**Hand-over note: hospital visit, delivery drone**

The customer runs several hospitals in one city and moves blood and samples between them by van, too slowly. They want a six-rotor delivery drone with a removable cargo box, flying between unattended ground stations. We expect to build 100 a year. It is a premium product: reliability sells it, but it can't carry tooling meant for thousands.

**Flight**
- Payload 4 kg, counting any insulation and coolant in the box.
- 12.5 kg with batteries, without payload.
- 12 km at 60 km/h; 15 minutes in the air. About 2 kW in hover, from the customer's 44.4 V battery standard.
- It finds the platform itself and stays reachable over the mobile network.

**Cargo**
- Clear space of 200 x 180 x 140 mm, kept at 2 to 8 °C for the whole flight.
- The station takes the box without hands. Staff must also be able to free it with the power off. A lost supply must never drop it.

**Station (already built)**
- Propeller tips inside a 2.1 m circle; height under 600 mm.
- A lift rises through an opening in the platform, 550 mm fore and aft by 420 mm across. The box goes down through it, and the aircraft stands astride it.

**Handling and safety**
- For transport, with box and propellers off, it must fit a van bay of 800 x 650 x 900 mm high. No loose arms to lose.
- Landings up to 3 g on both sides of the gear, with some sideways slip.
- If the rotors stop over a street, it must not fall freely.
- Outdoors, in rain, from -20 to 55 °C. Batteries are changed by nurses, not mechanics.

**Our side:** the usual light-aircraft workshop, with machining, sheet metal, welding, composites, plastics forming and printing, plus outside suppliers for castings, mouldings, electronics and standard parts.

## Design

## What the loads come to

The target take-off mass is 16.5 kg. My weight list adds up to about 14.5 kg with the box's insulation and coolant, so with 4 kg of cargo I size everything for 18.5 kg, or 181 N.

- **Landing, 3 g:** 18.5 × 9.81 × 3 / 2 = 272 N per skid, with half as much sideways.
- **Thrust:** 850 W at the shaft and a rotor efficiency of 0.65 give about 55 N per rotor, 330 N in all.
- **Parachute:** I assume a 5 g opening, 910 N, and let one cord take all of it.

## Six rotors inside the station's circle

Motors sit on a 650 mm radius with 559 mm propellers. The tips sweep 1,859 mm and neighbours clear each other by 650 - 559 = 91 mm.

Ideal hover power is 181^1.5 / √(2 × 1.225 × 1.47 m²) = 1.28 kW. At 55% overall efficiency that is 2.3 kW from the packs.

| Choice | Taken | Rejected, and why |
|---|---|---|
| Stowing | Arms fold down | Fixed arms: 1.37 m across without propellers. Upright fold pins: thrust bends the joint, and play tilts the rotor |
| Gear | Skids on hinged legs, braced to the side arms | Unbraced legs: 272 × 86 + 136 × 276 mm = 61 N·m at the root of each pair |
| Holding the box | Sprung hooks, servo only opens | Electromagnet: drops the box without power. Driven bolt: needs power to close |
| Skins | Vacuum-formed | Injection moulding: large tools for 100 sets |
| Frame plates | 1.5 mm aluminium | Carbon plate: lighter, but every hole and window must be routed |

## Letting thrust lock the arms

Each pivot lies 23 mm below its tube. Thrust therefore presses the arm root back against a bridge in the hinge block, and the lock pin carries none of it.

On a side arm, thrust gives 55 × 0.458 = 25 N·m. Landing is worse. With sideways slip the brace pushes with about 275 N, which makes 62 N·m at the hinge.

- **Stop:** contact lies about 36 mm above the pivot, so it carries 1.7 kN. The 10 × 10 mm bridge spans 32.2 mm and sees 1,700 × 32.2 / 4 / 167 = 82 MPa.
- **Tube, 25 × 22 mm:** 55 N·m where it leaves the root, over 614 mm³, is 90 MPa.
- **Pivot pin, 6 mm:** about 1.9 kN in double shear is 33 MPa.

Folding is by hand. A sprung 7 mm pin drops into a second hole at 90°.

## Standing astride the lift

The skids are 520 mm apart, with 492 mm clear between their rubber caps. Two legs are bonded to one yoke and form a triangle with the skid. A ball-lock pin frees each brace, so that skid and arm can fold.

## A box that latches without power

The lift pushes the box up. Its two U-bolts turn the sprung hooks aside, and the hooks snap under them. The jaw's seat is an arc about a point 2 mm beside the shaft, so the load draws the hook shut. Two cones at unlike distances from the centreline allow one way round only.

To open, the hooks work against 51 N of box and 20 N of buffers:
- friction: 71 × 0.3 × 21.5 = 0.46 N·m
- the seat's offset: 71 × 2 = 0.14 N·m
- the spring: 15 × 14 = 0.21 N·m

That is 0.81 N·m at the shaft. The horn and lever gear the servo down at least 2.5 times, leaving 0.32 N·m against its rated 0.8. A second lever ahead of the nose panel opens the hooks by finger.

## Keeping blood cool

The cargo room is lined with 20 mm foam. About 0.24 m² at 0.035 W/m·K passes 0.42 W/K, or 21 W at 55 °C outside. Two 110 g packs that melt at 5 °C, at some 200 J/g, last about 35 minutes. At -20 °C the box loses 0.42 × 25 = 10.5 W instead, so the packs must go in melted.

## Pieces, materials and processes

| Family | Material | Process and what it asks |
|---|---|---|
| Bottom plate, deck | 7075-T6 | Laser; flat, threads kept in other pieces |
| Side walls, nose boom and carrier | 5052-H32 | Laser and folding; inside bend radii |
| Hinge blocks, arm roots | 7075-T6 | Milling; open channels, rounded corners |
| Motor mounts, leg brackets, yokes | 6061-T6 | Milling |
| Brace eyes; hinge pins | 6061-T6; 42CrMo4 | Turning |
| Tees, collars, clips, guides, sensor housing | PA12 | Nylon powder printing; no tool |
| Hood, lid, box skins | ASA, 1.2 mm | Vacuum forming, then routing; draft and radii |
| Hooks; levers | 304; 6061-T6 | Laser from 6 mm plate, holes reamed |
| Liner, gaskets | Foam | Laser |
| Arms, legs, braces, skids | Carbon tube | Bought to length |

Motors, controllers, propellers, batteries, servo, avionics and parachute are bought.

## Two packs, one power board

Two 10 Ah packs run in parallel. The 130 A peak is 65 A each, against 80 A connectors. One board feeds each arm through its own 30 A fuse. Two regulators feed separate 5 V rails, and the flight controller draws on either.

Arm cables run inside the tubes, gripped by a clip inboard of the fold and a grommet at the motor, with slack between. Antenna leads pass between the arm root's keels.

## Building and servicing

1. Blocks, posts, leg brackets, latch and boards go on the bottom plate.
2. Arms are built on the bench and pinned in, then plugged.
3. Walls and deck close the frame; sensors and landing gear follow.
4. The hood goes on, then antenna, parachute cords, batteries and lid. Propellers and box come last.

To change batteries, staff turn one stud, open the lid, loosen a knurled nut and turn the clamp bar. The side walls come out for access to the boards.

## Check against the brief

The model that follows doesn't yet have the box's slings or the transport cradle. Both hold up its release, and so do the latch lever's weak cross pin and the customer's answer on mass and power.

| Target | Verdict |
|---|---|
| 4 kg payload | Thrust is 1.8 times weight by estimate. **Missed in the box:** its skins may take a lasting set from about 36 N of cargo, against 40 N. Two webbing slings under the liner, hung from the box's beams, must carry the cargo past the skins, sized for 5 × 40 = 200 N as the parachute opens; they add a little mass. Still to be worked out is how they are fixed and tightened: in flight they must take the load before the tub's floor does, yet not hang it from the roof skin when the box stands on its feet |
| 12.5 kg | **Missed:** about 14 kg, with insulation and coolant counted as payload |
| 2 kW hover at 44.4 V | Voltage met. Power **missed:** about 2.3 kW |
| 15 min; 12 km at 60 km/h | To be tested: 888 Wh × 0.8 / 2.3 kW = 18 min warm, less at -20 °C |
| 2.1 m circle, 600 mm high | Met: 1.86 m, 530 mm |
| Platform opening 550 × 420 mm | Met in size: box 492 × 362 mm, skids 492 mm apart inside. That leaves the box (420 - 362) / 2 = 29 mm a side, so the aircraft must land that exactly or the station must centre it: to be asked |
| Van bay | Met by the aircraft alone, its arms still on their hinges: about 685 × 540 × 800 mm, with the loose braces hanging below the folded arms. To be checked on its cradle |
| Cargo space | Met: 230 × 200 × 154 mm beside the logger and above the coolant |
| 2 to 8 °C | To be tested |
| Box taken without hands | To be tested; the servo's rating is 2.5 times the torque needed |
| Box held without power, freed by hand | Met: a spring shuts the hooks, and the 37 mm finger lever opens them with 0.81 / 0.037 = 22 N |
| Batteries changed by nurses | Met: no tools |
| 3 g landing | To be tested. The bridge sees 82 MPa, where 7075-T6 yields near 500, and the steel pivot pin only 33 MPa. The skid is worst off: about 37 N·m at its brace, over 215 mm³, is 170 MPa. Its tube's bending strength must be had from the supplier, and the wall thickened if that falls short |
| No free fall | To be tested: parachute rated for 20 kg |
| Landing by itself, mobile link | To be tested: satellite receiver, downward camera and rangefinder; two 4G/5G modems |
| Rain, -20 to 55 °C | To be tested |
| Premium price | Not costed |

**Weak spots still open**
- Mass is the first thing to attack. Reaching 12.5 kg would cure the power too: 162^1.5 / 1.90 / 0.55 = 1,970 W. Carbon plates would save only 272 cm³ × 1.2 g/cm³ = 0.3 kg of the missing 1.5 kg, and their edges, which stop the folded arms and the hooks, may splinter. So the plates stay aluminium, and I ask the customer whether 14 kg and 2.3 kW will do.
- A sample box needs a proof load before it carries blood.
- Folded, the aircraft can't stand and needs a cradle. One must come with each aircraft and hold its frame before the brace pins are pulled, or it can topple onto someone; the van bay leaves 900 - 800 = 100 mm of height for the base. Its folded stops are plate edges, which may yield from about 26 N far out on an arm, so the cradle must steady the arms too.
- The thin lid squeezes its gasket only lightly. An 8 mm coaming round the battery opening is the real rain barrier, and needs a spray test.
- If the hooks jam shut, the stalled servo puts 2.5 × 4.3 = 10.7 N·m on its lever, which may shear the lever's 2 mm cross pin. Before release, the servo's current must be limited or pin and shaft made thicker.

design.py (build123d, millimetres) builds the pieces and their assembly, and ends with product, the parts list, where each made piece names the folder of its shop programs. Its other words: bodies: what moves as one, the first standing still; joins: how the copies of a body hold; joints: a tree, each at 0 in the pose drawn; stops: copies that meet at the end of a range; followers: pushed along until they touch; springs: their two ends; cables: drawn only; order: each copy with the way it comes from, and how far; show: about six seconds of the product at work; carries: the load of its use; yearly: how many are made in a year; spec: the ratings, loads, sizes and flows of such a product; drives: what moves each axis; tools: tool points with their payload; balances: it walks, flies, swims or balances; harnesses: wires and cables with their ends, holds and runs, cut to length. Part 1 of 5:

FILE: design.py
import functools
import math

from build123d import *

# The nose points to -x. An arm's own frame has its origin on the fold pivot, with x outward along the tube.

# ---- Layout
MOTOR_RADIUS, ARM_Z, ARM_RISE = 650, 345, 23  # the tube lies above its pivot, so thrust presses it onto the stop
PIVOT_Z = ARM_Z - ARM_RISE
SIDE_PIVOT, CORNER_PIVOT = 192, 242
ARMS = {  # bearing from +x, pivot radius, spin (1 is anticlockwise from above), blade angle
    "front left": (210, CORNER_PIVOT, -1, -25),
    "left": (270, SIDE_PIVOT, 1, -63),
    "rear left": (330, CORNER_PIVOT, -1, -19),
    "rear right": (30, CORNER_PIVOT, 1, 0),
    "right": (90, SIDE_PIVOT, -1, -72),
    "front right": (150, CORNER_PIVOT, 1, -30),
}
SIDE_ARMS, FRONT_ARMS = ["left", "right"], ["front left", "front right"]
ANTENNA_ARMS = FRONT_ARMS + SIDE_ARMS
CORNER_ARMS = [arm for arm in ARMS if arm not in SIDE_ARMS]
GREEN_ARMS = [arm for arm in ARMS if arm not in FRONT_ARMS]
CCW_ARMS, CW_ARMS = ([arm for arm in ARMS if ARMS[arm][2] == spin] for spin in (1, -1))
BOTH = (-1, 1)

# ---- Standard holes
PITCH = {2: 0.4, 3: 0.5, 4: 0.7, 5: 0.8, 7: 0.75, 10: 1}  # M7 and M10 are the fine threads of the switches and the plunger
M2_CLEAR, M3_CLEAR, M4_CLEAR, M5_CLEAR = 2.4, 3.4, 4.5, 5.5
CLINCH_HOLE, RIVET_HOLE, SMALL_PILOT, LARGE_PILOT, DRAIN_D = 4.2, 3.1, 1.7, 2.3, 2.5
M3_DEPTH, PRINT_PLAY, LEAD_IN, STUD = 7.5, 0.3, 0.4, 6
FERRULE_HOLE, RECEPTACLE_HOLE, RECEPTACLE_FLANGE, STUD_PIN = 9, 11, (15, 2), (1.8, 8.4)  # captive quarter-turn fastener

# ---- Centre frame
PLATE = 1.5
FLOOR_Z, DECK_UNDER_Z = 308, 366
BELLY_Z, DECK_Z, BAY_HEIGHT = FLOOR_Z - PLATE, DECK_UNDER_Z + PLATE, DECK_UNDER_Z - FLOOR_Z
FRAME_HALF, LOBE_HALF, FLOOR_NOSE_X, DECK_NOSE_X, FRAME_WAIST = 129, 22.5, -205, -187, [(115, 129, 60), (42, 146, 12)]
WALL_Y, WALL_X, WALL_LENGTH, WALL_SHEET, WALL_FLANGE = 128.8, 100, 124, 1, 11.3
WALL_SCREW_X, WALL_SCREW_IN, WALL_HOLE, WALL_HOLE_PITCH = 50, 6.4, 30, 38
POST_D, GUIDE_SCREW = 6, (98, 64.5)
GUIDE_POSTS = [(sx * GUIDE_SCREW[0], sy * GUIDE_SCREW[1]) for sx in BOTH for sy in BOTH]
PLAIN_POSTS = [(7, -112), (7, 112), (-138, -12), (132, -22)]
POSTS = GUIDE_POSTS + PLAIN_POSTS
FLOOR_WINDOWS = [(0, 0, 120, 84), (-102, 0, 50, 90), (100, 0, 44, 90)]  # x, y, length, width
BELLY_COVER_X, BELLY_COVER = -2.5, (257, 100, 0.5)
DECK_WINDOWS = [(-12, 43, 124, 58), (-12, -43, 124, 58), (-146, 40, 70, 20), (-146, -42, 70, 22), (126, 30, 32, 70), (126, -58, 32, 42), (70, 101, 90, 24), (70, -101, 90, 24), (-60, 101, 70, 24)]
FLOOR_TIES = {"servo": (140, -50, 0), "arming switch": (-140, -48, 205)}  # x, y, bearing of the bundle
DECK_TIES = {"parachute": (102, -18, 0), "latch switch": (102, 18, 0), "flight bus": (-101, -32, 180), "computer supply": (-101, 32, 180), "modems": (-151, 0, 270), "mast foot": (-20, -131, 150), "mast": (-110, -96, 125)}
TIE_SLOT, TIE_SPAN, COAX_TIE_X, BUNDLE_D, BUNDLE_Z, CLIP_WALL = (3.5, 1.6), 7, -48, 7.2, 336, 1.4
CLIP_REACH = (POST_D + BUNDLE_D + PRINT_PLAY) / 2 + CLIP_WALL
NOSE_CABLE_HOLE, GROMMET_HOLE = (-182, 28), 12

ROOT_D, ROOT_BACK, ROOT_FRONT, ROOT_KEEL, ROOT_KEEL_FRONT, ROOT_SLOT = 30, -10, 42, 7, 30, 18
TUBE_D, TUBE_BORE, TUBE_START, TUBE_END, TUBE_PIN, CABLE_BORE = 25, 22, -6, -34, 36, 21
ROOT_BORE, ROOT_SCREW_X = TUBE_D + 0.3, 22  # a glue line of 0.15
BUSH_D, BUSH_LENGTH, BUSH_FLANGE_D, BUSH_FLANGE = 8, 6, 12, 1  # ISO 3547 flanged bush 6 x 8 x 6
CHEEK, BLOCK_GAP = 6, ROOT_D + 2 * BUSH_FLANGE + 0.2
BLOCK_HALF, CHEEK_Y = BLOCK_GAP / 2 + CHEEK, (BLOCK_GAP + CHEEK) / 2
BLOCK_BACK, BLOCK_LOW, BLOCK_HIGH, BLOCK_RADIUS = -36, FLOOR_Z - PIVOT_Z, DECK_UNDER_Z - PIVOT_Z, 7.5
BRIDGE_LENGTH, BRIDGE_HEIGHT, BRIDGE_FILLET, BLOCK_WINDOW = 10, 10, 5.5, (-18.5, 15, 25, 32)
BLOCK_LOW_SCREWS = [(x, s * CHEEK_Y) for x in (-31, -13) for s in BOTH]
BLOCK_TOP_SCREWS = [(x, s * CHEEK_Y) for x in (-31, -5) for s in BOTH]
BLOCK_DOWELS, DOWEL_D, DOWEL_LENGTH, DOWEL_OUT = [(-22, s * CHEEK_Y) for s in BOTH], 3, 8, 1.3
PIVOT_D, PIN_PLAY, PIN_HEAD_D, PIN_HEAD, PIN_GROOVE_D, PIN_GROOVE, PIN_TAIL = 6, 0.03, 9, 1.5, 5, 0.9, 1.5  # groove for DIN 6799 5
PIN_GRIP = 2 * BLOCK_HALF + 0.2
LOCK_X, LOCK_PIN, LOCK_HOLE, LOCK_STROKE, LOCK_THREAD, BLOCK_NOSE, FOLD = ARM_RISE, 7, 7.2, 6, 10, 9.5, 90
LOCK_NOTCH = LOCK_PIN + 1  # in the arm tube's end
THIMBLE_NECK, THIMBLE_FLANGE, THIMBLE_BORE, BRIDLE_D = (9, 4), (16, 2), 5.2, 3  # diameter and length

# ---- Motor pod, about the motor axis at the tube's height
CUP_D, CUP_WALL, CUP_LOW, CUP_HIGH, CUP_DECK, CUP_FILLET = 68, 1.6, -15, 19, 4, 4.5
CUP_ROOF = CUP_HIGH - CUP_DECK
NECK_X, SLEEVE_X, SLEEVE_BORE, SLEEVE_FILLET = -38, -78, TUBE_D + 0.1, 5.5
LUG_END, LUG_HALF, LUG_LOW, SLIT, SLIT_END = -50, 8, -22, 2.5, -46
CLAMP_XS, CLAMP_Z, CLAMP_SEAT, CLAMP_SPOT = (-72, -56), -17.5, 5.5, 6
MOTOR_SCREWS = [(15, 0), (0, 15), (-15, 0), (0, -15)]  # motor base: four M4 on a 30 circle
M4_SINK = 9  # ISO 10642
COVER_SCREWS, COVER_BOSS_D, COVER_DEPTH, COVER_FLOOR, COVER_SEAT = [(-8, -28), (-8, 28)], 7, 4, 1.4, 2.2
ESC_X, ESC_SIZE, ESC_SCREWS, ESC_EAR = 9, (24, 36, 10), [(9, -21.5), (9, 21.5)], 2.5
PHASE_HOLE, PHASE_HOLE_D = (-20, 13), 12
LENS_X, LENS_WIDTH, LENS_Z, LENS_WALL = (21, 36), 16, (-21, -8), 1.2
LAMP_BOARD_X, LAMP_BOARD_WIDTH, LAMP_TONGUE, LAMP_BOARD_T, LAMP_BOARD_Z, LAMP_SCREWS = (-4, 19, 31), 24, 10, 1, -10, [(14, -8), (14, 8)]
MOTOR_D, STATOR_D, STATOR_Z, STATOR_STACK, SLOTS, POLES, AIR_GAP, MOTOR_HEIGHT, MOTOR_SHAFT = 67, 60, 10, 10, 24, 28, 0.4, 31, 6
MOTOR_BEARING_ZS = (2, 18)
BACK_IRON, FLUX_RING_LIP, FLUX_RING_ZS = 1.5, 0.5, (4, 22)  # the rotor's steel ring
PROP_D, PROP_PITCH, PROP_HUB_D, PROP_HUB, PROP_SCREWS = 559, 183, 30, 8, [(-10, 0), (10, 0)]  # 22 x 7.2 inch; two M3 on a 20 circle
BLADE = [(12, 13, 5), (24, 17, 5.2), (45, 32, 5.2), (75, 47, 4.9), (115, 51, 4.4), (160, 45, 3.6), (205, 36, 2.7), (245, 26, 1.9), (268, 17, 1.4), (PROP_D / 2, 7, 0.9)]  # radius, chord, thickness
CAP_D, CAP_T = 28, 2
WHIP_X, WHIP_D, WHIP_TOP, WHIP_LEAD_Z, LTE_WHIP, LINK_WHIP, CLIP_WIDTH, CLIP_LOW = 50, 11, 8, -1, 222, 190, 15, -6

# ---- Landing gear
SKID_Y, SKID_Z, SKID_D, SKID_LENGTH, SKID_CAP_D, SKID_CAP_LENGTH, SKID_CAP_DEPTH, TEE_Y = 260, 14, 18, 530, 28, 34, 24, 130
GEAR_X, GEAR_Z = -18, -32  # the skid frame's pivot, from the side arm's
STRUT_D, STRUT_BORE, LEG_LENGTH, BRACE_LENGTH = 16, 14, 280, 295
EYE_TIP, EYE_NECK, EYE_SPIGOT, EYE_TONGUE, EYE_SHOULDER, EYE_CHAMFER, EYE_HOLLOW = 7, 15, 24, 6, 8.05, 3, 10
BRACKET_BASE, BRACKET_LUG, BRACKET_NOSE = 4, 15, 8
SPIGOT_D = STRUT_BORE - 0.2  # a glue line of 0.1
YOKE_HALF, YOKE_TOP, YOKE_CROTCH, YOKE_FILLET = 23, 6, 6.5, 4.5
BRACKET_GAP = 2 * YOKE_HALF + 0.2
BRACKET_HALF = BRACKET_GAP / 2 + CHEEK
GEAR_PIN_GRIP = 2 * BRACKET_HALF + 0.2
GEAR_OUT, GEAR_DOWN = SKID_Y - SIDE_PIVOT - GEAR_X, PIVOT_Z + GEAR_Z - SKID_Z
GEAR_SPLAY, GEAR_DROP = math.degrees(math.atan2(GEAR_OUT, GEAR_DOWN)), math.hypot(GEAR_OUT, GEAR_DOWN)
LEG_SPREAD, LEG_SPAN = math.degrees(math.atan2(TEE_Y - CHEEK_Y, GEAR_DROP)), math.hypot(TEE_Y - CHEEK_Y, GEAR_DROP)
TEE_WALL, TEE_LENGTH, TEE_SOCKET, TEE_BOLT, TEE_BOSS = 2.5, 40, 42, 32, 12
BRACE_ANGLE, BRACE_FOOT, BRACE_PIN_D, BRACE_SWING = 57, 30, 5, 124
BRACE_SPAN = BRACE_LENGTH + 2 * EYE_NECK
FORK_WIDTH, FORK_GAP, FORK_R, COLLAR_LENGTH = 14.7, EYE_TONGUE + 0.4, 7, 30
FORK_BUSH_D, FORK_BUSH, COLLAR_SCREW_X, COLLAR_BOSS, SKID_PIN, GLUE_HOLE = 7, 4, 14, 17, 22, 2
BRACE_TOP_X = SKID_Y - SIDE_PIVOT + (BRACE_FOOT + BRACE_SPAN) * math.cos(math.radians(BRACE_ANGLE))
BRACE_TOP_Z = SKID_Z - PIVOT_Z + (BRACE_FOOT + BRACE_SPAN) * math.sin(math.radians(BRACE_ANGLE))

# ---- Hood and battery lid
SKIN, HOOD_DRAFT, HOOD_STANDOFF, HOOD_SEAT, HOOD_SCREW_X = 1.2, 3, 15, 8, -6
HOOD_RIM_Z, HOOD_LEDGE_Z, HOOD_TOP_Z = 310, DECK_Z + HOOD_STANDOFF + SKIN, 464
SKIRT_TAIL, SKIRT_NOSE = (238, 0, 300), (-200, 80, 0)
SKIRT_QUARTER = [(232, 99, 12), (201, 151, 11), (177, 137, 12), (120, 138, 150), (50, 154, 16), (29, 200, 11)]  # x, y, corner radius
CABIN = [(HOOD_RIM_Z, -231, 131), (414, -226, 126), (HOOD_TOP_Z + 1, -209, 117)]  # height, nose, half width
CABIN_TAIL_X, CABIN_BOW, CABIN_CORNER = 170, 38, 28
MOUTH_HALF, MOUTH_Z, MOUTH_BACK_X = 96, 410, -190
NOTCHES = [(48, 337), (33, 364)]  # width and top of the two steps round each arm
BAY_OPENING = (-6, 228, 188, 14)  # middle, length, width, corner
COAMING_HEIGHT, COAMING_WIDTH, COAMING_R, COAMING_ROOT_R, GUTTER_DRAIN = 8, 10, 3.5, 1, 6
LID_FRONT_X, LID_SLOPE, LID_LENGTH, LID_HALF_FRONT, LID_HALF_REAR, LID_NOSE, LID_CREST_X = -160, 14, 300, 109, 121, 8, 256
LID_GAP, GASKET_T, GASKET_WIDTH, GASKET_MARGIN, LID_SPACER = 2, 3, 6, 1, 6  # the spacer stops the fastener at a third of squeeze
LID_TOP_Z = HOOD_TOP_Z + (LID_GAP + LID_NOSE) * math.cos(math.radians(LID_SLOPE))
TONGUE_END, TONGUE_WIDTH, TONGUE_HEIGHT, LID_STUD_X = 324, 36, 6, 311
LID_HINGE_X, LID_HINGE_Y, KNUCKLE_R, LEAF, STRAP_T, STRAP_WIDTH, LID_PIN_D, LID_SWING = -186, 55, 3, 2, 4, 10, 3, 165
LID_HINGE_Z = HOOD_TOP_Z + LEAF + KNUCKLE_R + PRINT_PLAY
FOOT_RIVETS, STRAP_RIVETS = [(11, -8.5), (11, 8.5)], [(44, 0), (60, 0)]  # from the hinge's axis
MAST_Y, MAST_D, MAST_LOW, MAST_LENGTH, MAST_FOOT_D, MAST_FOOT_TOP, MAST_FLANGE, GNSS_D = -SIDE_PIVOT - BLOCK_TOP_SCREWS[0][0], 14, 382, 130, 19, 400, 8, 62
MAST_BORE, MAST_KEY, GNSS_NECK, GNSS_SCREW_Z = MAST_D - 2, 3, 12, -7
GNSS_SPIGOT = MAST_BORE - 0.2
GNSS_SCREW_Y = GNSS_SPIGOT / 2 + 6

# ---- Batteries, boards and avionics
BATTERY_SIZE, BATTERY_Y, BATTERY_Z = (180, 76, 80), 47, 372
GUIDE_WALL, GUIDE_HEIGHT, GUIDE_REACH, GUIDE_FLANGE, GUIDE_PLAY = 2, 26, 10, 4, 0.4
BLADE_X, BLADE_BODY, BLADE_SCREW_Y, BLADE_PITCH, BLADE_FLANGE, DATA_PITCH = 66, (14, 26, 11), 19, 14, 1.5, 6
BLADE_FLOAT, FLOAT_BUSH, FLOAT_FLANGE = 0.8, (4.4, BLADE_FLANGE + 0.1), (9, 0.5)  # the connector floats further than the packs can shift
BAR_SIZE, BAR_PAD, PAD_SQUEEZE, BAR_WASHER, BAR_STUD = (110, 14, 4), (12, 3), 0.5, 0.8, 25
BAR_Z = BATTERY_Z + BATTERY_SIZE[2] + BAR_PAD[1] - PAD_SQUEEZE
TRESTLE_T, TRESTLE_HEIGHT, TRESTLE_HEAD, TRESTLE_FEET = 6, BAR_Z - DECK_Z - 1, 12, [(-74, 0), (74, 0)]  # 1 short of the bar, which so bears on the packs
BOARD_T, SHORT_STANDOFF, POWER_STANDOFF = 1.6, 7, 20
POWER_FLATS, POWER_SCREWS = 130, [(sx * 33, sy * 57) for sx in BOTH for sy in BOTH]
POWER_SOCKETS = {  # reference, x, y
    "left battery": ("J1", 20, -30), "right battery": ("J2", 20, 30), "left regulator": ("J3", -4, -37), "right regulator": ("J4", -4, 37), "flight controller": ("J5", -34, 0),
    "computer": ("J6", -44, 0), "arming switch": ("J7", -56, 0), "servo": ("J8", 41, 9), "latch switch": ("J9", 41, -1.5), "parachute": ("J10", 41, -11),
    "status": ("J11", -33, -19), "left pack data": ("J12", 29, -30), "right pack data": ("J13", 29, 30)}
SIGNAL_OFFSET, REGULATOR_SOCKET = 17, (-28, 0)
POWER_Z, LOW_BOARD_Z = FLOOR_Z + POWER_STANDOFF, FLOOR_Z + SHORT_STANDOFF
REGULATOR_AT, REGULATOR_SIZE, REGULATOR_SCREWS = (72, 98), (70, 38), [(sx * 31, sy * 15) for sx in BOTH for sy in BOTH]
MODEM_AT, MODEM_SIZE, MODEM_SCREWS = (-78, 96), (56, 28, 12), [(-20, -18), (20, 18)]
DAMPER, EAR = 8, 1.5
PILOT_X, PILOT_SIZE, PILOT_DAMPERS = -138, (40, 50, 18), [(sx * 26, sy * 20) for sx in BOTH for sy in BOTH]
COMPUTER_AT, COMPUTER_SIZE, COMPUTER_SCREWS = (-141, 82), (54, 50, 24), [(sx * 31, sy * 20) for sx in BOTH for sy in BOTH]
BACKUP_AT, BACKUP_SIZE = (-155, -88), (34, 34, 12)
CHUTE_X, CHUTE_SIZE, CHUTE_Z, CHUTE_CORNER, CHUTE_SCREWS = 195, (58, 140, 90), 342, 14, [(x, sy * 76) for x in (-22, 14) for sy in BOTH]
CHUTE_EAR, CHUTE_SEAL, CHUTE_SEAL_T, CHUTE_SQUEEZE = 4, 4, 6, 1.5

# ---- Nose
PANEL_ROWS, PANEL_T = [(FLOOR_Z, -194, -191, 80), (355, -194, -191, 80), (MOUTH_Z + 2, -224, -202, 94)], 1.5  # height, middle, ends, half width
PANEL_SCREWS, ARMING_AT, ARMING_BUSH = [(-186, -70), (-186, 70)], (-194.5, -58, 338), 7
WING_X, WING_Y, WING_PLAY = (-39, 12), BLOCK_HALF + 3.2, 0.5  # beside the front hinge blocks, in an arm's frame
BOOM_X, BOOM_HALF, BOOM_LOW, BEND_R = (-336, -169), 63, 293, 1.5
BOOM_SCREWS, BOOM_WINDOW_XS, BOOM_WINDOW = [(x, sy * 54) for x in (-199, -175) for sy in BOTH], (-240, -300), (50, 44)
CARRIER_X, CARRIER_Z, CARRIER_TOP, CARRIER_EAR, CARRIER_BOLT_XS, CARRIER_BOLT_Z = (-388, -308), 289.5, 304, (14, 313), (-329, -315), 298.5
NOSE_DAMPERS = [(x, sy * 48) for x in (-354, -318) for sy in BOTH]
HOUSING_X, HOUSING_HALF, HOUSING_LOW, HOUSING_WALL, HOUSING_CORNER = (-392, -303), 80, 241, 1.6, 10
HOUSING_TOP = CARRIER_Z - DAMPER - EAR
HOUSING_SCREWS = [(x, sy * 75) for x in (-376, -319) for sy in BOTH]
HOUSING_LUGS, LUG_D = [(x, sy * y) for x, y in ((HOUSING_X[0] - 1.5, 26), (HOUSING_X[1] + 1.5, 36)) for sy in BOTH], 7
SEAL_T, SEAL_GAP, SEAL_WIDTH, SEAL_STOP_D, KERB, HOUSING_DRAINS = 1.5, 1, 4.2, 5, 6, [(-383, 0), (-322, -60), (-322, 25)]
STEREO_X, STEREO_Z, STEREO_SIZE, STEREO_SCREW_Y, PANE = -374, 246, (26, 124, 29), 40, (130, 22, 1.5)
PANE_OPENING, PANE_TAPE = (122, 15, 4), 0.8
RANGE_AT, RANGE_D, RANGE_SCREW_Y = (-342, 52), 22, 16
CAMERA_X, CAMERA_Z, CAMERA_CUP_D, CAMERA_CUP, CAMERA_NECK_D, CAMERA_SCREW_Y = -337, 180, 44, 24, 24, 16.5

# ---- Cargo latch
LATCH_Z, LATCH_SWING, HOOK_X, HOOK_T, SHAFT_D, CROSS_PIN_D = 320, 38, 160, 6, 6, 2
LEVER_XS, LEVER_LENGTH = (-200, 170), 37  # one for a finger ahead of the nose panel, one for the servo
SHAFT_X = (LEVER_XS[0] - HOOK_T / 2, LEVER_XS[1] + HOOK_T / 2)
HOOK_HUB, HOOK_TAIL, HOOK_THROAT, HOOK_BACK, SPRING_PIN_D, SPRING_ANCHOR_Y = 7, 14, 4, 10, 3, 42
HOOK_CREST, HOOK_CATCH, HOOK_DRAW, HOOK_RAMP, OVER_CENTRE = 4, 7, 1.2, 11.4, 2
HOOK_SLOT = (HOOK_THROAT, HOOK_BACK / math.cos(math.radians(LATCH_SWING)) + (LATCH_Z - BELLY_Z) * math.tan(math.radians(LATCH_SWING)))
SPRING_D, SPRING_WIRE, SPRING_FREE = 7, 0.8, 32
PEDESTAL_T, PEDESTAL_SCREW_YS, SWITCH_SCREWS, SWITCH_T, SWITCH_STROKE = 6, (-9, 40), [(12.5, 14), (12.5, 23.5)], 6.4, 1.5
PEDESTAL_X = HOOK_X - HOOK_T / 2 - BUSH_FLANGE - 0.2 - PEDESTAL_T / 2
SERVO_X, SERVO_Y, SERVO_SIZE, SERVO_OFFSET, SERVO_EAR = 178, -20, (36, 40, 20), 10, (8, 2.5)  # standard servo case
HORN, HORN_ANGLE, HORN_PIN_D, SERVO_SWING = 13, 75, 5, 100
HORN_AT = (HORN * math.cos(math.radians(HORN_ANGLE)), HORN * math.sin(math.radians(HORN_ANGLE)))
LEVER_ANGLE = math.degrees(math.atan2(HORN_AT[1], SERVO_Y + HORN_AT[0]))
SERVO_SCREWS = [(SERVO_OFFSET + sy * 24, sz * 5) for sy in BOTH for sz in BOTH]  # standard servo holes, 48 x 10
CRADLE_X, CRADLE_LENGTH, CRADLE_SCREW_X = SERVO_X + sum(SERVO_EAR), 20, 203
STAPLE_D, STAPLE_SPAN, STAPLE_Z, STAPLE_BEND, STAPLE_LEG, STAPLE_THREAD = 5, 30, 301, 7.5, 29, 17
CONE_YS, CONE_D, CONE_HOLE, CONE_LAND, CONE_TIP, CONE_THREAD = (72, -50), 24, 18, 16, 16, 10  # unlike, so the pod goes on one way round only
CONE_SLOT, POD_LIFT = 20, 2.5  # room for the pod to swell with heat, and to be pushed up past the jaws
BUFFER_Y, BUFFER, SEAT_SWITCHES, SEAT_BODY, SEAT_STROKE = 80, 25, [(-139, 24), (139, 24)], 16, 3

# ---- Cargo pod
POD_FLOOR_Z, POD_TOP_Z, POD_FLOOR_R, POD_TOP_R = 76, 284, 14, 10
POD_FLOOR_PLAN = [(231, 0), (230, 60), (228, 102), (225, 123), (214, 136), (190, 143), (110, 155), (50, 160), (10, 161), (-80, 153), (-135, 141), (-160, 126), (-172, 102), (-177, 55), (-179, 0)]
POD_CREASE_PLAN = [(251, 0), (250, 70), (248, 118), (245, 142), (233, 157), (206, 164), (115, 174), (42, 180), (0, 181), (-100, 178), (-168, 168), (-202, 148), (-221, 114), (-236, 60), (-241, 0)]
POD_TOP_PLAN = [(236, 0), (235, 66), (233, 112), (230, 135), (219, 149), (195, 154), (110, 159), (41, 161), (0, 161), (-95, 160), (-160, 154), (-190, 138), (-205, 108), (-214, 57), (-217, 0)]
POD_CREASE = [(-290, 203), (-200, 182), (-120, 160), (-70, 144), (-18, 131), (40, 147), (95, 176), (160, 208), (270, 258)]  # x, z
TUB_FORM_Z, TOP_FORM_Z = 258, 122  # how far each skin is drawn before it is trimmed to the crease
SEAM_LAP, SEAM_GLUE, SEAM_CUTS, SEAM_GAP = 12, 0.15, (18, 146), 1  # the strips behind the crease, and the x and y at which they part
POD_FEET, POD_FOOT = [(x, sy * 109) for x in (-139, 198) for sy in BOTH], (32, 6, 3)
POD_DRAINS, POD_DRAIN_D = [(x - 11, y) for x, y in POD_FEET], 6  # between the front arms of each foot, which keep it off the ground
ROOM, FOAM, HATCH_T, HATCH_LAP, BEAM_SIZE, LINER_NOTCH = (230, 210), 20, 1.5, 10, (44, 260, 3), (70, 14)
HANDLE_HALF, HANDLE_RISE, HANDLE_END, HANDLE_WIDTH, HANDLE_T, HANDLE_BEND = 56, 14.5, 139.5, 18, 3, 4
HANDLE_RIVETS, HATCH_STUDS = [(-84, 0), (84, 0)], [(-132, 0), (132, 0)]
LINER_Z, LINER_HEIGHT = POD_FLOOR_Z + SKIN + FOAM, POD_TOP_Z - POD_FLOOR_Z - 2 * SKIN - FOAM
COOLANT_SIZE, LOGGER_SIZE = (90, 130, 12), (50, 10, 30)


# ---------------------------------------------------------------- Sketching and drilling aids

UP, DOWN, AHEAD, ASTERN, PORT, STARBOARD = (0, 0, 1), (0, 0, -1), (-1, 0, 0), (1, 0, 0), (0, -1, 0), (0, 1, 0)
STANDING = (Align.CENTER, Align.CENTER, Align.MIN)
HANGING = (Align.CENTER, Align.CENTER, Align.MAX)


def slope(degrees):
    return math.tan(math.radians(degrees))


def outline(corners):
    """A face through the corners (x, y) or (x, y, radius)."""
    with BuildSketch() as sketch:
        Polygon(*[(x, y) for x, y, *_ in corners], align=None)
        for x, y, *radius in corners:
            if any(radius):
                fillet(sketch.vertices().sort_by_distance((x, y, 0))[0], radius[0])
    face = sketch.face()
    return face if face.normal_at().Z > 0 else -face


def mirrored(half):
    """The corners on +y, followed by their mirror images."""
    return half + [(p[0], -p[1], *p[2:]) for p in reversed(half) if p[1]]


def boss(d, at, along, length, mode=Mode.ADD):
    """A round boss on the part being built."""
    extrude(Face(Wire.make_circle(d / 2, Plane(at, z_dir=along))), length, dir=along, mode=mode)


def drill(d, at, along, depth):
    boss(d, at, along, depth, Mode.SUBTRACT)


def tap(d, at, along, depth):
    """A blind thread, its core drilled three pitches deeper."""
    drill(d, at, along, depth)
    drill(d - PITCH[d], at, along, depth + 3 * PITCH[d])


def lead_in(d, at, along, size=LEAD_IN):
    """A 45 degree chamfer on the mouth of a bore."""
    add(Solid.make_cone(d / 2 + size, d / 2 - size, 2 * size, Plane(at, z_dir=along)), mode=Mode.SUBTRACT)


def pierce(d, points):
    """Round holes in the sketch being drawn."""
    with Locations(*points):
        Circle(d / 2, mode=Mode.SUBTRACT)


def windows(rows, radius):
    for x, y, length, width in rows:
        with Locations((x, y)):
            RectangleRounded(length, width, radius, mode=Mode.SUBTRACT)


def turned(profile, mode=Mode.ADD):
    """Revolves (radius, z) corners about z, on the part being built."""
    revolve(Plane.XZ * outline(profile), Axis.Z, mode=mode)


def shifted(points, x, y):
    return [(x + px, y + py) for px, py in points]


# ---------------------------------------------------------------- Places

def toward(at, direction):
    """The place at a point, with z along a direction."""
    return Plane(at, z_dir=direction).location


def pivot(arm):
    return Rot(0, 0, ARMS[arm][0]) * Pos(ARMS[arm][1], 0, PIVOT_Z)


def motor(arm):
    return Rot(0, 0, ARMS[arm][0]) * Pos(MOTOR_RADIUS, 0, ARM_Z)


def rotor(arm):
    return motor(arm) * Pos(0, 0, CUP_HIGH) * Rot(0, 0, ARMS[arm][3] - ARMS[arm][0])


def gear(arm):
    """The skid frame's pivot; the legs hang along -z and the skid lies along y."""
    return pivot(arm) * Pos(GEAR_X, 0, GEAR_Z) * Rot(0, -GEAR_SPLAY, 0)


def skid(arm):
    return gear(arm) * Pos(0, 0, -GEAR_DROP)


def leg(arm, turn):
    return gear(arm) * Rot(0, 0, turn) * Pos(0, CHEEK_Y, 0) * Rot(LEG_SPREAD, 0, 0)


def brace(arm):
    """The brace's upper pin; the brace hangs along -z."""
    return pivot(arm) * Pos(BRACE_TOP_X, 0, BRACE_TOP_Z) * Rot(0, 90 - BRACE_ANGLE, 0)


def brace_tee(arm):
    return brace(arm) * Pos(0, 0, -BRACE_SPAN - BRACE_FOOT)


def spot(place, x=0, y=0, z=0):
    return [round(v, 3) for v in (place * Pos(x, y, z)).position]


def way(place, x=0, y=0, z=0):
    return [round(v, 6) for v in (place * Pos(x, y, z)).position - place.position]


def on_arms(points):
    return [tuple(spot(pivot(arm), x, y)[:2]) for arm in ARMS for x, y in points]


def clip_post(arm):
    return min(POSTS[:6], key=lambda post: math.dist(post, spot(pivot(arm))[:2]))


def harness_clip(arm):
    """On the post nearest to an arm, with x along the arm and y toward its axis."""
    to_left = spot(pivot(arm).inverse(), *clip_post(arm))[1] > 0
    return Pos(*clip_post(arm), BUNDLE_Z) * Rot(0, 0, ARMS[arm][0] + 180 * to_left)


FLOOR_TIES |= {f"{arm} antenna": (*spot(pivot(arm), COAX_TIE_X)[:2], ARMS[arm][0]) for arm in ANTENNA_ARMS}
ROOF = Pos(LID_FRONT_X, 0, HOOD_TOP_Z) * Rot(0, LID_SLOPE, 0)
LID = ROOF * Pos(0, 0, LID_GAP)
LID_HINGES = [Pos(LID_HINGE_X, s * LID_HINGE_Y, LID_HINGE_Z) for s in BOTH]
WALLS = [Pos(sx * WALL_X, sy * WALL_Y, FLOOR_Z + BAY_HEIGHT / 2) * Rot(sy * 90, 0, 0) for sy in BOTH for sx in BOTH]
WALL_HOLES = [tuple(spot(wall, s * WALL_SCREW_X, 0, WALL_SCREW_IN)[:2]) for wall in WALLS for s in BOTH]
REGULATOR_HOLES = [p for s in BOTH for p in shifted(REGULATOR_SCREWS, REGULATOR_AT[0], s * REGULATOR_AT[1])]
MODEM_HOLES = [p for s in BOTH for p in shifted(MODEM_SCREWS, MODEM_AT[0], s * MODEM_AT[1])]
COMPUTER_HOLES, PILOT_HOLES, CHUTE_HOLES = shifted(COMPUTER_SCREWS, *COMPUTER_AT), shifted(PILOT_DAMPERS, PILOT_X, 0), shifted(CHUTE_SCREWS, CHUTE_X, 0)
BLADE_HOLES = [(BLADE_X, s * BATTERY_Y + t * BLADE_SCREW_Y) for s in BOTH for t in BOTH]
PEDESTAL_HOLES = [(s * PEDESTAL_X, y) for s in BOTH for y in PEDESTAL_SCREW_YS]
HOOD_HOLES = on_arms([(HOOD_SCREW_X, 0)])
CRADLE_HOLES = [(CRADLE_SCREW_X, SERVO_Y + y) for y, _ in SERVO_SCREWS[::2]]
CONES, BUFFERS = [(s * HOOK_X, y) for s, y in zip(BOTH, CONE_YS)], [(s * HOOK_X, s * BUFFER_Y) for s in BOTH]
STAPLE_HOLES = [(s * HOOK_X + t * STAPLE_SPAN / 2, 0) for s in BOTH for t in BOTH]


# ---------------------------------------------------------------- Centre frame

def frame_outline(lobe_end, nose_x):
    """The plates' outline, with a lobe at each hinge block."""
    corner = pivot("rear right")
    inner, outer = spot(corner, lobe_end, -LOBE_HALF), spot(corner, lobe_end, LOBE_HALF)
    quarter = [(*inner[:2], 3), (*outer[:2], 3), (outer[0] - (outer[1] - FRAME_HALF) / slope(30), FRAME_HALF, 8), *FRAME_WAIST, (LOBE_HALF, SIDE_PIVOT + lobe_end, 3)]
    nose = (nose_x, inner[1] - (inner[0] + nose_x) * slope(30), 3)
    return outline(mirrored(quarter + [(-x, y, r) for x, y, r in reversed(quarter)] + [nose]))


def tie_slots(ties):
    with Locations(*[Pos(x, y) * Rot(0, 0, bearing) * Pos(0, s * TIE_SPAN / 2) for x, y, bearing in ties.values() for s in BOTH]):
        SlotOverall(*TIE_SLOT, mode=Mode.SUBTRACT)


def make_bottom_plate():
    """Its lobes end where the arm roots meet them, fully folded, and its slots where the hooks do, shut and open."""
    with BuildPart() as plate:
        with BuildSketch():
            add(frame_outline(-ROOT_KEEL, FLOOR_NOSE_X))
            windows(FLOOR_WINDOWS, 10)
            windows([(s * HOOK_X, sum(HOOK_SLOT) / 2, HOOK_T + 2, HOOK_SLOT[1] - HOOK_SLOT[0]) for s in BOTH], 1)
            tie_slots(FLOOR_TIES)
            pierce(M3_CLEAR, on_arms(BLOCK_LOW_SCREWS) + POSTS + WALL_HOLES + PEDESTAL_HOLES + CRADLE_HOLES + PANEL_SCREWS)
            pierce(M3_CLEAR, POWER_SCREWS + REGULATOR_HOLES + MODEM_HOLES + BOOM_SCREWS)
            pierce(DOWEL_D + 0.15, on_arms(BLOCK_DOWELS))
            pierce(ARMING_BUSH + 0.2, SEAT_SWITCHES)
            pierce(M4_CLEAR, CONES + BUFFERS)
            pierce(GROMMET_HOLE, [NOSE_CABLE_HOLE])
        extrude(amount=PLATE)
    return plate.part


def make_belly_cover():
    """A film under the floor's windows keeps spray and grit off the boards."""
    with BuildPart() as cover:
        with BuildSketch():
            RectangleRounded(*BELLY_COVER[:2], 12)
        extrude(amount=BELLY_COVER[2])
    return cover.part


def make_deck():
    with BuildPart() as deck:
        with BuildSketch():
            add(frame_outline(0, DECK_NOSE_X))
            windows(DECK_WINDOWS, 9)
            windows([(CHUTE_X + 20, 0, CHUTE_SIZE[0] + 42, CHUTE_SIZE[1] + 2)], CHUTE_CORNER)
            windows([(BLADE_X - 8, s * BATTERY_Y, BLADE_BODY[0] + 18, BLADE_BODY[1] + 2) for s in BOTH], 1)  # open, so that a connector comes out with its leads on
            tie_slots(DECK_TIES)
            pierce(M3_CLEAR, on_arms(BLOCK_TOP_SCREWS) + POSTS + WALL_HOLES + PILOT_HOLES)
            pierce(M3_CLEAR, HOOD_HOLES + COMPUTER_HOLES + CHUTE_HOLES + BLADE_HOLES + TRESTLE_FEET)
        extrude(amount=PLATE)
    return deck.part


def make_side_wall():
    """A channel screwed to both plates: the web that carries the frame's weight to the legs. It comes out sideways, for access to the boards."""
    half, t = BAY_HEIGHT / 2, WALL_SHEET
    side = [(half, 0, 2 * t), (half, WALL_FLANGE, 0), (half - t, WALL_FLANGE, 0), (half - t, t, t)]
    with BuildPart() as wall:
        with BuildSketch(Plane.YZ):
            add(outline(side + [(-y, z, r) for y, z, r in reversed(side)]))
        extrude(amount=WALL_LENGTH / 2, both=True)
        with GridLocations(WALL_HOLE_PITCH, 0, 3, 1):
            Hole(WALL_HOLE / 2)
        for s in BOTH:
            drill(CLINCH_HOLE, (s * WALL_SCREW_X, -half, WALL_SCREW_IN), (0, 1, 0), BAY_HEIGHT)
    return wall.part


def make_spacer_post():
    with BuildPart() as post:
        Cylinder(POST_D / 2, BAY_HEIGHT, align=STANDING)
        tap(3, (0, 0, 0), UP, M3_DEPTH)
        tap(3, (0, 0, BAY_HEIGHT), DOWN, M3_DEPTH)
    return post.part


def make_harness_clip():
    """A collar on a spacer post, with a sprung jaw that grips an arm's harness."""
    with BuildPart() as clip:
        Cylinder(CLIP_REACH - BUNDLE_D / 2 - 0.1, BUNDLE_D)
        boss(BUNDLE_D + 2 * CLIP_WALL - 0.2, (-POST_D / 2, CLIP_REACH, 0), ASTERN, POST_D)
        drill(BUNDLE_D, (-POST_D / 2, CLIP_REACH, 0), ASTERN, POST_D)
        Cylinder((POST_D + PRINT_PLAY) / 2, BUNDLE_D, mode=Mode.SUBTRACT)
        with Locations((0, CLIP_REACH + BUNDLE_D / 2, 0)):
            Box(POST_D, BUNDLE_D, 3, mode=Mode.SUBTRACT)
    return clip.part


# ---------------------------------------------------------------- Arms

def make_hinge_block():
    """A clevis between the plates. Its bridge is the stop that takes the rotor's thrust. One cheek carries the lock, the other the parachute's bridle."""
    nose = BLOCK_NOSE
    with BuildPart() as block:
        with BuildSketch(Plane.XZ):
            add(outline([(BLOCK_BACK, BLOCK_LOW), (-ROOT_KEEL, BLOCK_LOW), (LOCK_X + nose, -nose, 9), (LOCK_X + nose, nose, 9), (0, 12, BLOCK_RADIUS), (0, BLOCK_HIGH), (BLOCK_BACK, BLOCK_HIGH)]))
            windows([BLOCK_WINDOW], BLOCK_RADIUS)
            pierce(PIVOT_D, [(0, 0)])
        extrude(amount=BLOCK_HALF, both=True)
        with Locations((0, 0, BLOCK_HIGH - BRIDGE_HEIGHT)):
            Box(2 * BAY_HEIGHT, BLOCK_GAP, BAY_HEIGHT, align=HANGING, mode=Mode.SUBTRACT)
        with BuildSketch(Pos(ROOT_BACK - BRIDGE_LENGTH / 2, 0)):
            with GridLocations(BAY_HEIGHT + BRIDGE_LENGTH, 0, 2, 1):
                RectangleRounded(BAY_HEIGHT, BLOCK_GAP, BRIDGE_FILLET)
        extrude(amount=BLOCK_HIGH, mode=Mode.SUBTRACT)
        drill(LOCK_THREAD, (LOCK_X, BLOCK_HALF, 0), (0, -1, 0), CHEEK)
        drill(5, (LOCK_X, -BLOCK_HALF, 0), (0, 1, 0), CHEEK)
        lead_in(PIVOT_D, (0, -BLOCK_HALF, 0), (0, 1, 0))
        for x, y in BLOCK_DOWELS:
            drill(DOWEL_D, (x, y, BLOCK_LOW), UP, DOWEL_LENGTH - DOWEL_OUT)
        for x, y in BLOCK_LOW_SCREWS:
            tap(3, (x, y, BLOCK_LOW), UP, M3_DEPTH)
        for x, y in BLOCK_TOP_SCREWS:
            tap(3, (x, y, BLOCK_HIGH), DOWN, M3_DEPTH)
    return block.part


def make_arm_root():
    """A socket for the tube, on two keels that carry the pivot bushes. The lock has one hole for flight and one for the folded arm."""
    with BuildPart() as root:
        with BuildSketch(Plane.YZ.offset(ROOT_BACK)):
            with Locations((0, ARM_RISE)):
                Circle(ROOT_D / 2)
                Rectangle(ROOT_D, ARM_RISE + ROOT_KEEL, align=(Align.CENTER, Align.MAX))
            with Locations((0, ARM_RISE - ROOT_D / 2 - ROOT_SLOT)):
                SlotOverall(2 * ROOT_SLOT, ROOT_SLOT, rotation=90, mode=Mode.SUBTRACT)
        extrude(amount=ROOT_KEEL_FRONT - ROOT_BACK)
        boss(ROOT_D - 1, (ROOT_KEEL_FRONT, 0, ARM_RISE), (1, 0, 0), ROOT_FRONT - ROOT_KEEL_FRONT)
        mouth, back = (ROOT_FRONT, 0, ARM_RISE), (ROOT_BACK, 0, ARM_RISE)
        drill(ROOT_BORE, mouth, (-1, 0, 0), ROOT_FRONT - TUBE_START)
        drill(CABLE_BORE, back, (1, 0, 0), TUBE_START - ROOT_BACK)
        lead_in(ROOT_BORE, mouth, (-1, 0, 0))
        lead_in(CABLE_BORE, back, (1, 0, 0))
        drill(BUSH_D, (0, ROOT_D / 2, 0), (0, -1, 0), ROOT_D)
        drill(LOCK_HOLE, (LOCK_X, ROOT_D / 2, 0), (0, -1, 0), ROOT_D / 2)
        drill(LOCK_HOLE, (0, ROOT_D / 2 + 1, LOCK_X), (0, -1, 0), ROOT_D / 2)
        for s in BOTH:
            lead_in(BUSH_D, (0, s * ROOT_D / 2, 0), (0, -s, 0))
        drill(3, (ROOT_SCREW_X, 0, ARM_RISE), UP, ROOT_D)
    return root.part


def clevis_pin(grip):
    r, groove, end = (PIVOT_D - PIN_PLAY) / 2, PIN_GROOVE_D / 2, grip + PIN_GROOVE + PIN_TAIL
    with BuildPart() as pin:
        turned([(0, -PIN_HEAD), (PIN_HEAD_D / 2, -PIN_HEAD), (PIN_HEAD_D / 2, 0), (r, 0), (r, grip), (groove, grip), (groove, end - PIN_TAIL), (r, end - PIN_TAIL), (r, end), (0, end)])
        chamfer(pin.edges().sort_by(Axis.Z)[-1], 0.5)
    return pin.part


def make_hinge_pin():
    return clevis_pin(PIN_GRIP)


def make_gear_pin():
    return clevis_pin(GEAR_PIN_GRIP)


def arm_tube_length(pivot_radius):
    return MOTOR_RADIUS + TUBE_END - pivot_radius - TUBE_START


def make_arm_tube(pivot_radius):
    """The notch in its inner end lets the lock's pin go right home in the folded arm."""
    length = arm_tube_length(pivot_radius)
    with BuildPart() as tube:
        with BuildSketch(Plane.YZ):
            Circle(TUBE_D / 2)
            Circle(TUBE_BORE / 2, mode=Mode.SUBTRACT)
        extrude(amount=length)
        with BuildSketch(Plane.XZ):
            SlotCenterPoint((0, 0), (-TUBE_START, 0), LOCK_NOTCH)
        extrude(amount=-TUBE_D, mode=Mode.SUBTRACT)
        collar = [BRACE_TOP_X + COLLAR_SCREW_X - TUBE_START] if pivot_radius == SIDE_PIVOT else []
        for x in (ROOT_SCREW_X - TUBE_START, length - TUBE_PIN, *collar):
            drill(3.2, (x, 0, 0), UP, TUBE_D)
    return tube.part


def cup_room():
    """The plan of the controller's room in the motor mount, round the cover's two screw bosses."""
    with BuildSketch() as room:
        Circle(CUP_D / 2 - CUP_WALL)
        pierce(COVER_BOSS_D, COVER_SCREWS)
        offset(amount=-CUP_FILLET)
        offset(amount=CUP_FILLET)
    return room.face()


def make_motor_mount():
    """A cup under the motor that houses and cools the controller, with a pinned split clamp for the tube."""
    with BuildPart() as mount:
        with BuildSketch(Plane.YZ.offset(SLEEVE_X)) as sleeve:
            Circle(ROOT_D / 2)
            Rectangle(2 * LUG_HALF, -LUG_LOW, align=(Align.CENTER, Align.MAX))
            fillet(sleeve.vertices().filter_by_position(Axis.Y, LUG_LOW + 1, -1), SLEEVE_FILLET)
        extrude(amount=NECK_X - SLEEVE_X)
        with Locations((LUG_END, 0, CUP_LOW)):
            Box(CUP_D, CUP_D, CUP_D, align=(Align.MIN, Align.CENTER, Align.MAX), mode=Mode.SUBTRACT)
        with BuildSketch(Plane.XY.offset(CUP_LOW)) as plan:
            Circle(CUP_D / 2)
            Rectangle(-NECK_X, ROOT_D + 1, align=(Align.MAX, Align.CENTER))
            fillet(plan.vertices().filter_by_position(Axis.X, NECK_X + 1, -1), BLOCK_RADIUS)
        extrude(amount=CUP_HIGH - CUP_LOW)
        extrude(Pos(0, 0, CUP_LOW) * cup_room(), CUP_ROOF - CUP_LOW, dir=UP, mode=Mode.SUBTRACT)
        with Locations((CUP_D / 2, 0, LENS_Z[1] + PRINT_PLAY)):
            Box(LENS_WIDTH, LENS_WIDTH + 2 * PRINT_PLAY, CUP_D, align=HANGING, mode=Mode.SUBTRACT)
        drill(SLEEVE_BORE, (SLEEVE_X, 0, 0), (1, 0, 0), TUBE_END - SLEEVE_X)
        drill(GROMMET_HOLE, (TUBE_END, 0, 0), (1, 0, 0), 5)
        lead_in(SLEEVE_BORE, (SLEEVE_X, 0, 0), (1, 0, 0))
        with BuildSketch(Plane.XY.offset(LUG_LOW)):
            SlotCenterPoint((SLEEVE_X, 0), (SLIT_END, 0), SLIT)
        extrude(amount=-LUG_LOW, mode=Mode.SUBTRACT)
        for x in CLAMP_XS:
            drill(3, (x, 0, CLAMP_Z), (0, 1, 0), ROOT_D)
            drill(M3_CLEAR, (x, 0, CLAMP_Z), (0, -1, 0), ROOT_D)
            drill(CLAMP_SPOT, (x, -CLAMP_SEAT, CLAMP_Z), (0, -1, 0), ROOT_D)
        drill(3, (TUBE_END - TUBE_PIN, 0, 0), UP, ROOT_D)
        for x, y in MOTOR_SCREWS:
            drill(M4_CLEAR, (x, y, CUP_ROOF), UP, CUP_DECK)
            lead_in(M4_CLEAR, (x, y, CUP_ROOF), UP, (M4_SINK - M4_CLEAR) / 2)
        for x, y in ESC_SCREWS:
            drill(3, (x, y, CUP_ROOF), UP, CUP_DECK)
        drill(PHASE_HOLE_D, (*PHASE_HOLE, CUP_ROOF), UP, CUP_DECK)
        for x, y in COVER_SCREWS:
            tap(3, (x, y, CUP_LOW), UP, M3_DEPTH)
    return mount.part


def make_motor_cover():
    low = CUP_LOW - COVER_DEPTH
    floor, r = low + COVER_FLOOR, CUP_D / 2
    with BuildPart() as cover:
        turned([(0, low), (r, low, 3), (r, CUP_LOW), (r - 2, CUP_LOW), (r - 2, floor, 1.5), (0, floor)])
        for x, y in COVER_SCREWS:
            boss(9, (x, y, CUP_LOW), DOWN, CUP_LOW - floor)
            drill(M3_CLEAR, (x, y, low), UP, COVER_DEPTH)
            drill(6.2, (x, y, low), UP, COVER_DEPTH - COVER_SEAT)
        for x, y in LAMP_SCREWS:
            boss(5, (x, y, floor), UP, LAMP_BOARD_Z - LAMP_BOARD_T - floor)
            drill(SMALL_PILOT, (x, y, floor), UP, 10)
        with Locations((LENS_X[0] - 0.1, 0, low)):
            Box(CUP_D, LENS_WIDTH + 0.2, COVER_DEPTH, align=(Align.MIN, Align.CENTER, Align.MIN), mode=Mode.SUBTRACT)
        drill(DRAIN_D, (-20, 0, low), UP, COVER_DEPTH)  # drain
    return cover.part


def make_lamp_lens():
    """A tinted cap round the pod's outer lower edge, open toward the lamp board."""
    (x0, x1), (z0, z1) = LENS_X, LENS_Z
    with BuildPart() as lens:
        with Locations((x0, 0, z0)):
            Box(x1 - x0, LENS_WIDTH, z1 - z0, align=(Align.MIN, Align.CENTER, Align.MIN))
        fillet([e for e in lens.edges() if e.center().X > x0 + 1 and e.center().Z < z1 - 1], 2)
        with BuildSketch(Plane.XZ):
            add(outline([(x0, CUP_LOW), (x0 + LENS_WALL, CUP_LOW), (x0 + LENS_WALL, z0 + LENS_WALL), (CUP_D / 2 - 1, z0 + LENS_WALL, 2), (CUP_D / 2 - 1, z1), (x0, z1)]))
        extrude(amount=LENS_WIDTH / 2 - LENS_WALL, both=True, mode=Mode.SUBTRACT)
    return lens.part

def make_lamp_board():
    back, shoulder, tip = LAMP_BOARD_X
    with BuildPart() as board:
        with BuildSketch():
            add(outline(mirrored([(tip, LAMP_TONGUE / 2, 1), (shoulder, LAMP_TONGUE / 2, 1), (shoulder, LAMP_BOARD_WIDTH / 2, 1), (back, LAMP_BOARD_WIDTH / 2, 1)])))
            pierce(2.2, LAMP_SCREWS)
        extrude(amount=LAMP_BOARD_T)
    return board.part


def make_propeller_cap():
    with BuildPart() as cap:
        with BuildSketch():
            Circle(CAP_D / 2)
            pierce(M3_CLEAR, PROP_SCREWS)
        extrude(amount=CAP_T)
    return cap.part


def make_antenna_clip():
    """A ring on the arm tube with a socket for a whip antenna; the lead leaves toward the hinge, under a tongue that the root's slot clocks."""
    with BuildPart() as clip:
        with BuildSketch(Plane.YZ):
            with Locations((0, ARM_RISE - (ROOT_D + ROOT_SLOT) / 2)):
                Circle(ROOT_SLOT / 2 - PRINT_PLAY)
                Circle(ROOT_SLOT / 2 - PRINT_PLAY - CLIP_WALL, mode=Mode.SUBTRACT)
            Rectangle(ROOT_SLOT, ROOT_SLOT, align=(Align.CENTER, Align.MAX), mode=Mode.SUBTRACT)
        extrude(amount=ROOT_KEEL_FRONT - 3 - WHIP_X)
        boss(ROOT_D - 1, (-CLIP_WIDTH / 2, 0, ARM_RISE), (1, 0, 0), CLIP_WIDTH)
        boss(CLIP_WIDTH - 0.6, (0, 0, CLIP_LOW), UP, ARM_RISE - CLIP_LOW)
        drill(TUBE_D + PRINT_PLAY, (-CLIP_WIDTH / 2, 0, ARM_RISE), (1, 0, 0), CLIP_WIDTH)
        drill(WHIP_D + PRINT_PLAY, (0, 0, CLIP_LOW), UP, WHIP_TOP - CLIP_LOW)
        with BuildSketch(Plane.YZ):
            SlotCenterPoint((0, CLIP_LOW), (0, WHIP_LEAD_Z), 3)
        extrude(amount=-CLIP_WIDTH, mode=Mode.SUBTRACT)
    return clip.part


# ---------------------------------------------------------------- Landing gear

def make_leg_bracket():
    """A clevis for the legs' yoke. The two flats under each ear stop the yoke's shoulders, spread and folded."""
    top, half = BLOCK_LOW - PLATE, BRACKET_LUG / 2
    keel = GEAR_Z - BRACKET_NOSE / math.cos(math.radians(GEAR_SPLAY))
    flank = keel + half * slope(GEAR_SPLAY)
    with BuildPart() as bracket:
        with BuildSketch(Plane.XZ):
            add(outline([(GEAR_X - half, top), (GEAR_X - half, flank), (GEAR_X, keel, BRACKET_NOSE), (GEAR_X + half, flank), (GEAR_X + half, top)]))
            pierce(PIVOT_D, [(GEAR_X, GEAR_Z)])
        extrude(amount=BRACKET_HALF, both=True)
        with Locations((GEAR_X, 0, GEAR_Z)):
            Box(BAY_HEIGHT, BRACKET_GAP, BAY_HEIGHT, mode=Mode.SUBTRACT)
        with BuildSketch(Plane.XY.offset(top)):
            add(outline(mirrored([(-ROOT_KEEL - 0.5, BRACKET_HALF, 2), (GEAR_X - half - 2, BRACKET_HALF, 2), (BLOCK_BACK, BLOCK_HALF, 2)])))
            pierce(M3_CLEAR, BLOCK_LOW_SCREWS)
        extrude(amount=-BRACKET_BASE)
        lead_in(PIVOT_D, (GEAR_X, -BRACKET_HALF, GEAR_Z), (0, 1, 0))
    return bracket.part


def yoke_leg(turn):
    """A leg's place on the yoke, at the shoulder of its spigot, with z down the leg."""
    return Rot(0, 0, turn) * Pos(0, CHEEK_Y, 0) * Rot(LEG_SPREAD + 180, 0, 0) * Pos(0, 0, EYE_NECK)


def yoke_outline(reach=0):
    """The yoke seen along its thickness, its legs drawn on by reach past their shoulders."""
    outer, inner = (spot(yoke_leg(0), 0, s * STRUT_D / 2, reach)[1:] for s in BOTH)
    hip, crotch = ((y + (z + depth) * slope(LEG_SPREAD), -depth) for (y, z), depth in ((outer, EYE_SHOULDER), (inner, YOKE_CROTCH)))
    side = [(YOKE_HALF, YOKE_TOP, 1), (YOKE_HALF, -EYE_SHOULDER, 0), (*hip, 0), (*outer, 0), (*inner, 0), (*crotch, YOKE_FILLET)]
    return outline(side + [(-y, z, r) for y, z, r in reversed(side)])


def make_leg_yoke():
    """Both legs of a skid are bonded on it, so that they and the skid make a stiff triangle."""
    with BuildPart() as yoke:
        extrude(Plane.YZ * yoke_outline(), STRUT_D / 2, both=True)
        for place in map(yoke_leg, (0, 180)):
            boss(SPIGOT_D, spot(place, z=-1), way(place, z=1), EYE_SPIGOT + 1)
            chamfer(yoke.faces().filter_by(GeomType.PLANE).sort_by_distance(spot(place, z=EYE_SPIGOT))[0].edges(), LEAD_IN)
            drill(EYE_HOLLOW, spot(place, z=EYE_SPIGOT + 1), way(place, z=-1), EYE_SPIGOT - 3)
        drill(PIVOT_D, (0, -YOKE_HALF, 0), (0, 1, 0), 2 * YOKE_HALF)
        lead_in(PIVOT_D, (0, -YOKE_HALF, 0), (0, 1, 0))
    return yoke.part


def eye_profile():
    """A strut end as turned, from the spigot's end to the tip."""
    spigot, r, end = SPIGOT_D / 2, STRUT_D / 2 - 0.1, -EYE_NECK - EYE_SPIGOT
    return [(spigot - 0.6, end), (spigot, end + 0.6), (spigot, -EYE_NECK), (r, -EYE_NECK), (r, EYE_TIP - EYE_CHAMFER), (r - EYE_CHAMFER, EYE_TIP)]


def make_brace_eye():
    """A plug with a tongue, bonded into the brace."""
    with BuildPart() as eye:
        turned([(0, -EYE_NECK - EYE_SPIGOT), *eye_profile(), (0, EYE_TIP)])
        drill(EYE_HOLLOW, (0, 0, -EYE_NECK - EYE_SPIGOT), UP, EYE_SPIGOT - 4)
        with Locations(*[(0, s * (EYE_TONGUE + STRUT_D) / 2, -EYE_SHOULDER) for s in BOTH]):
            Box(2 * STRUT_D, STRUT_D, 2 * STRUT_D, align=STANDING, mode=Mode.SUBTRACT)
        drill(BRACE_PIN_D, (0, -EYE_TONGUE, 0), (0, 1, 0), 2 * EYE_TONGUE)
    return eye.part
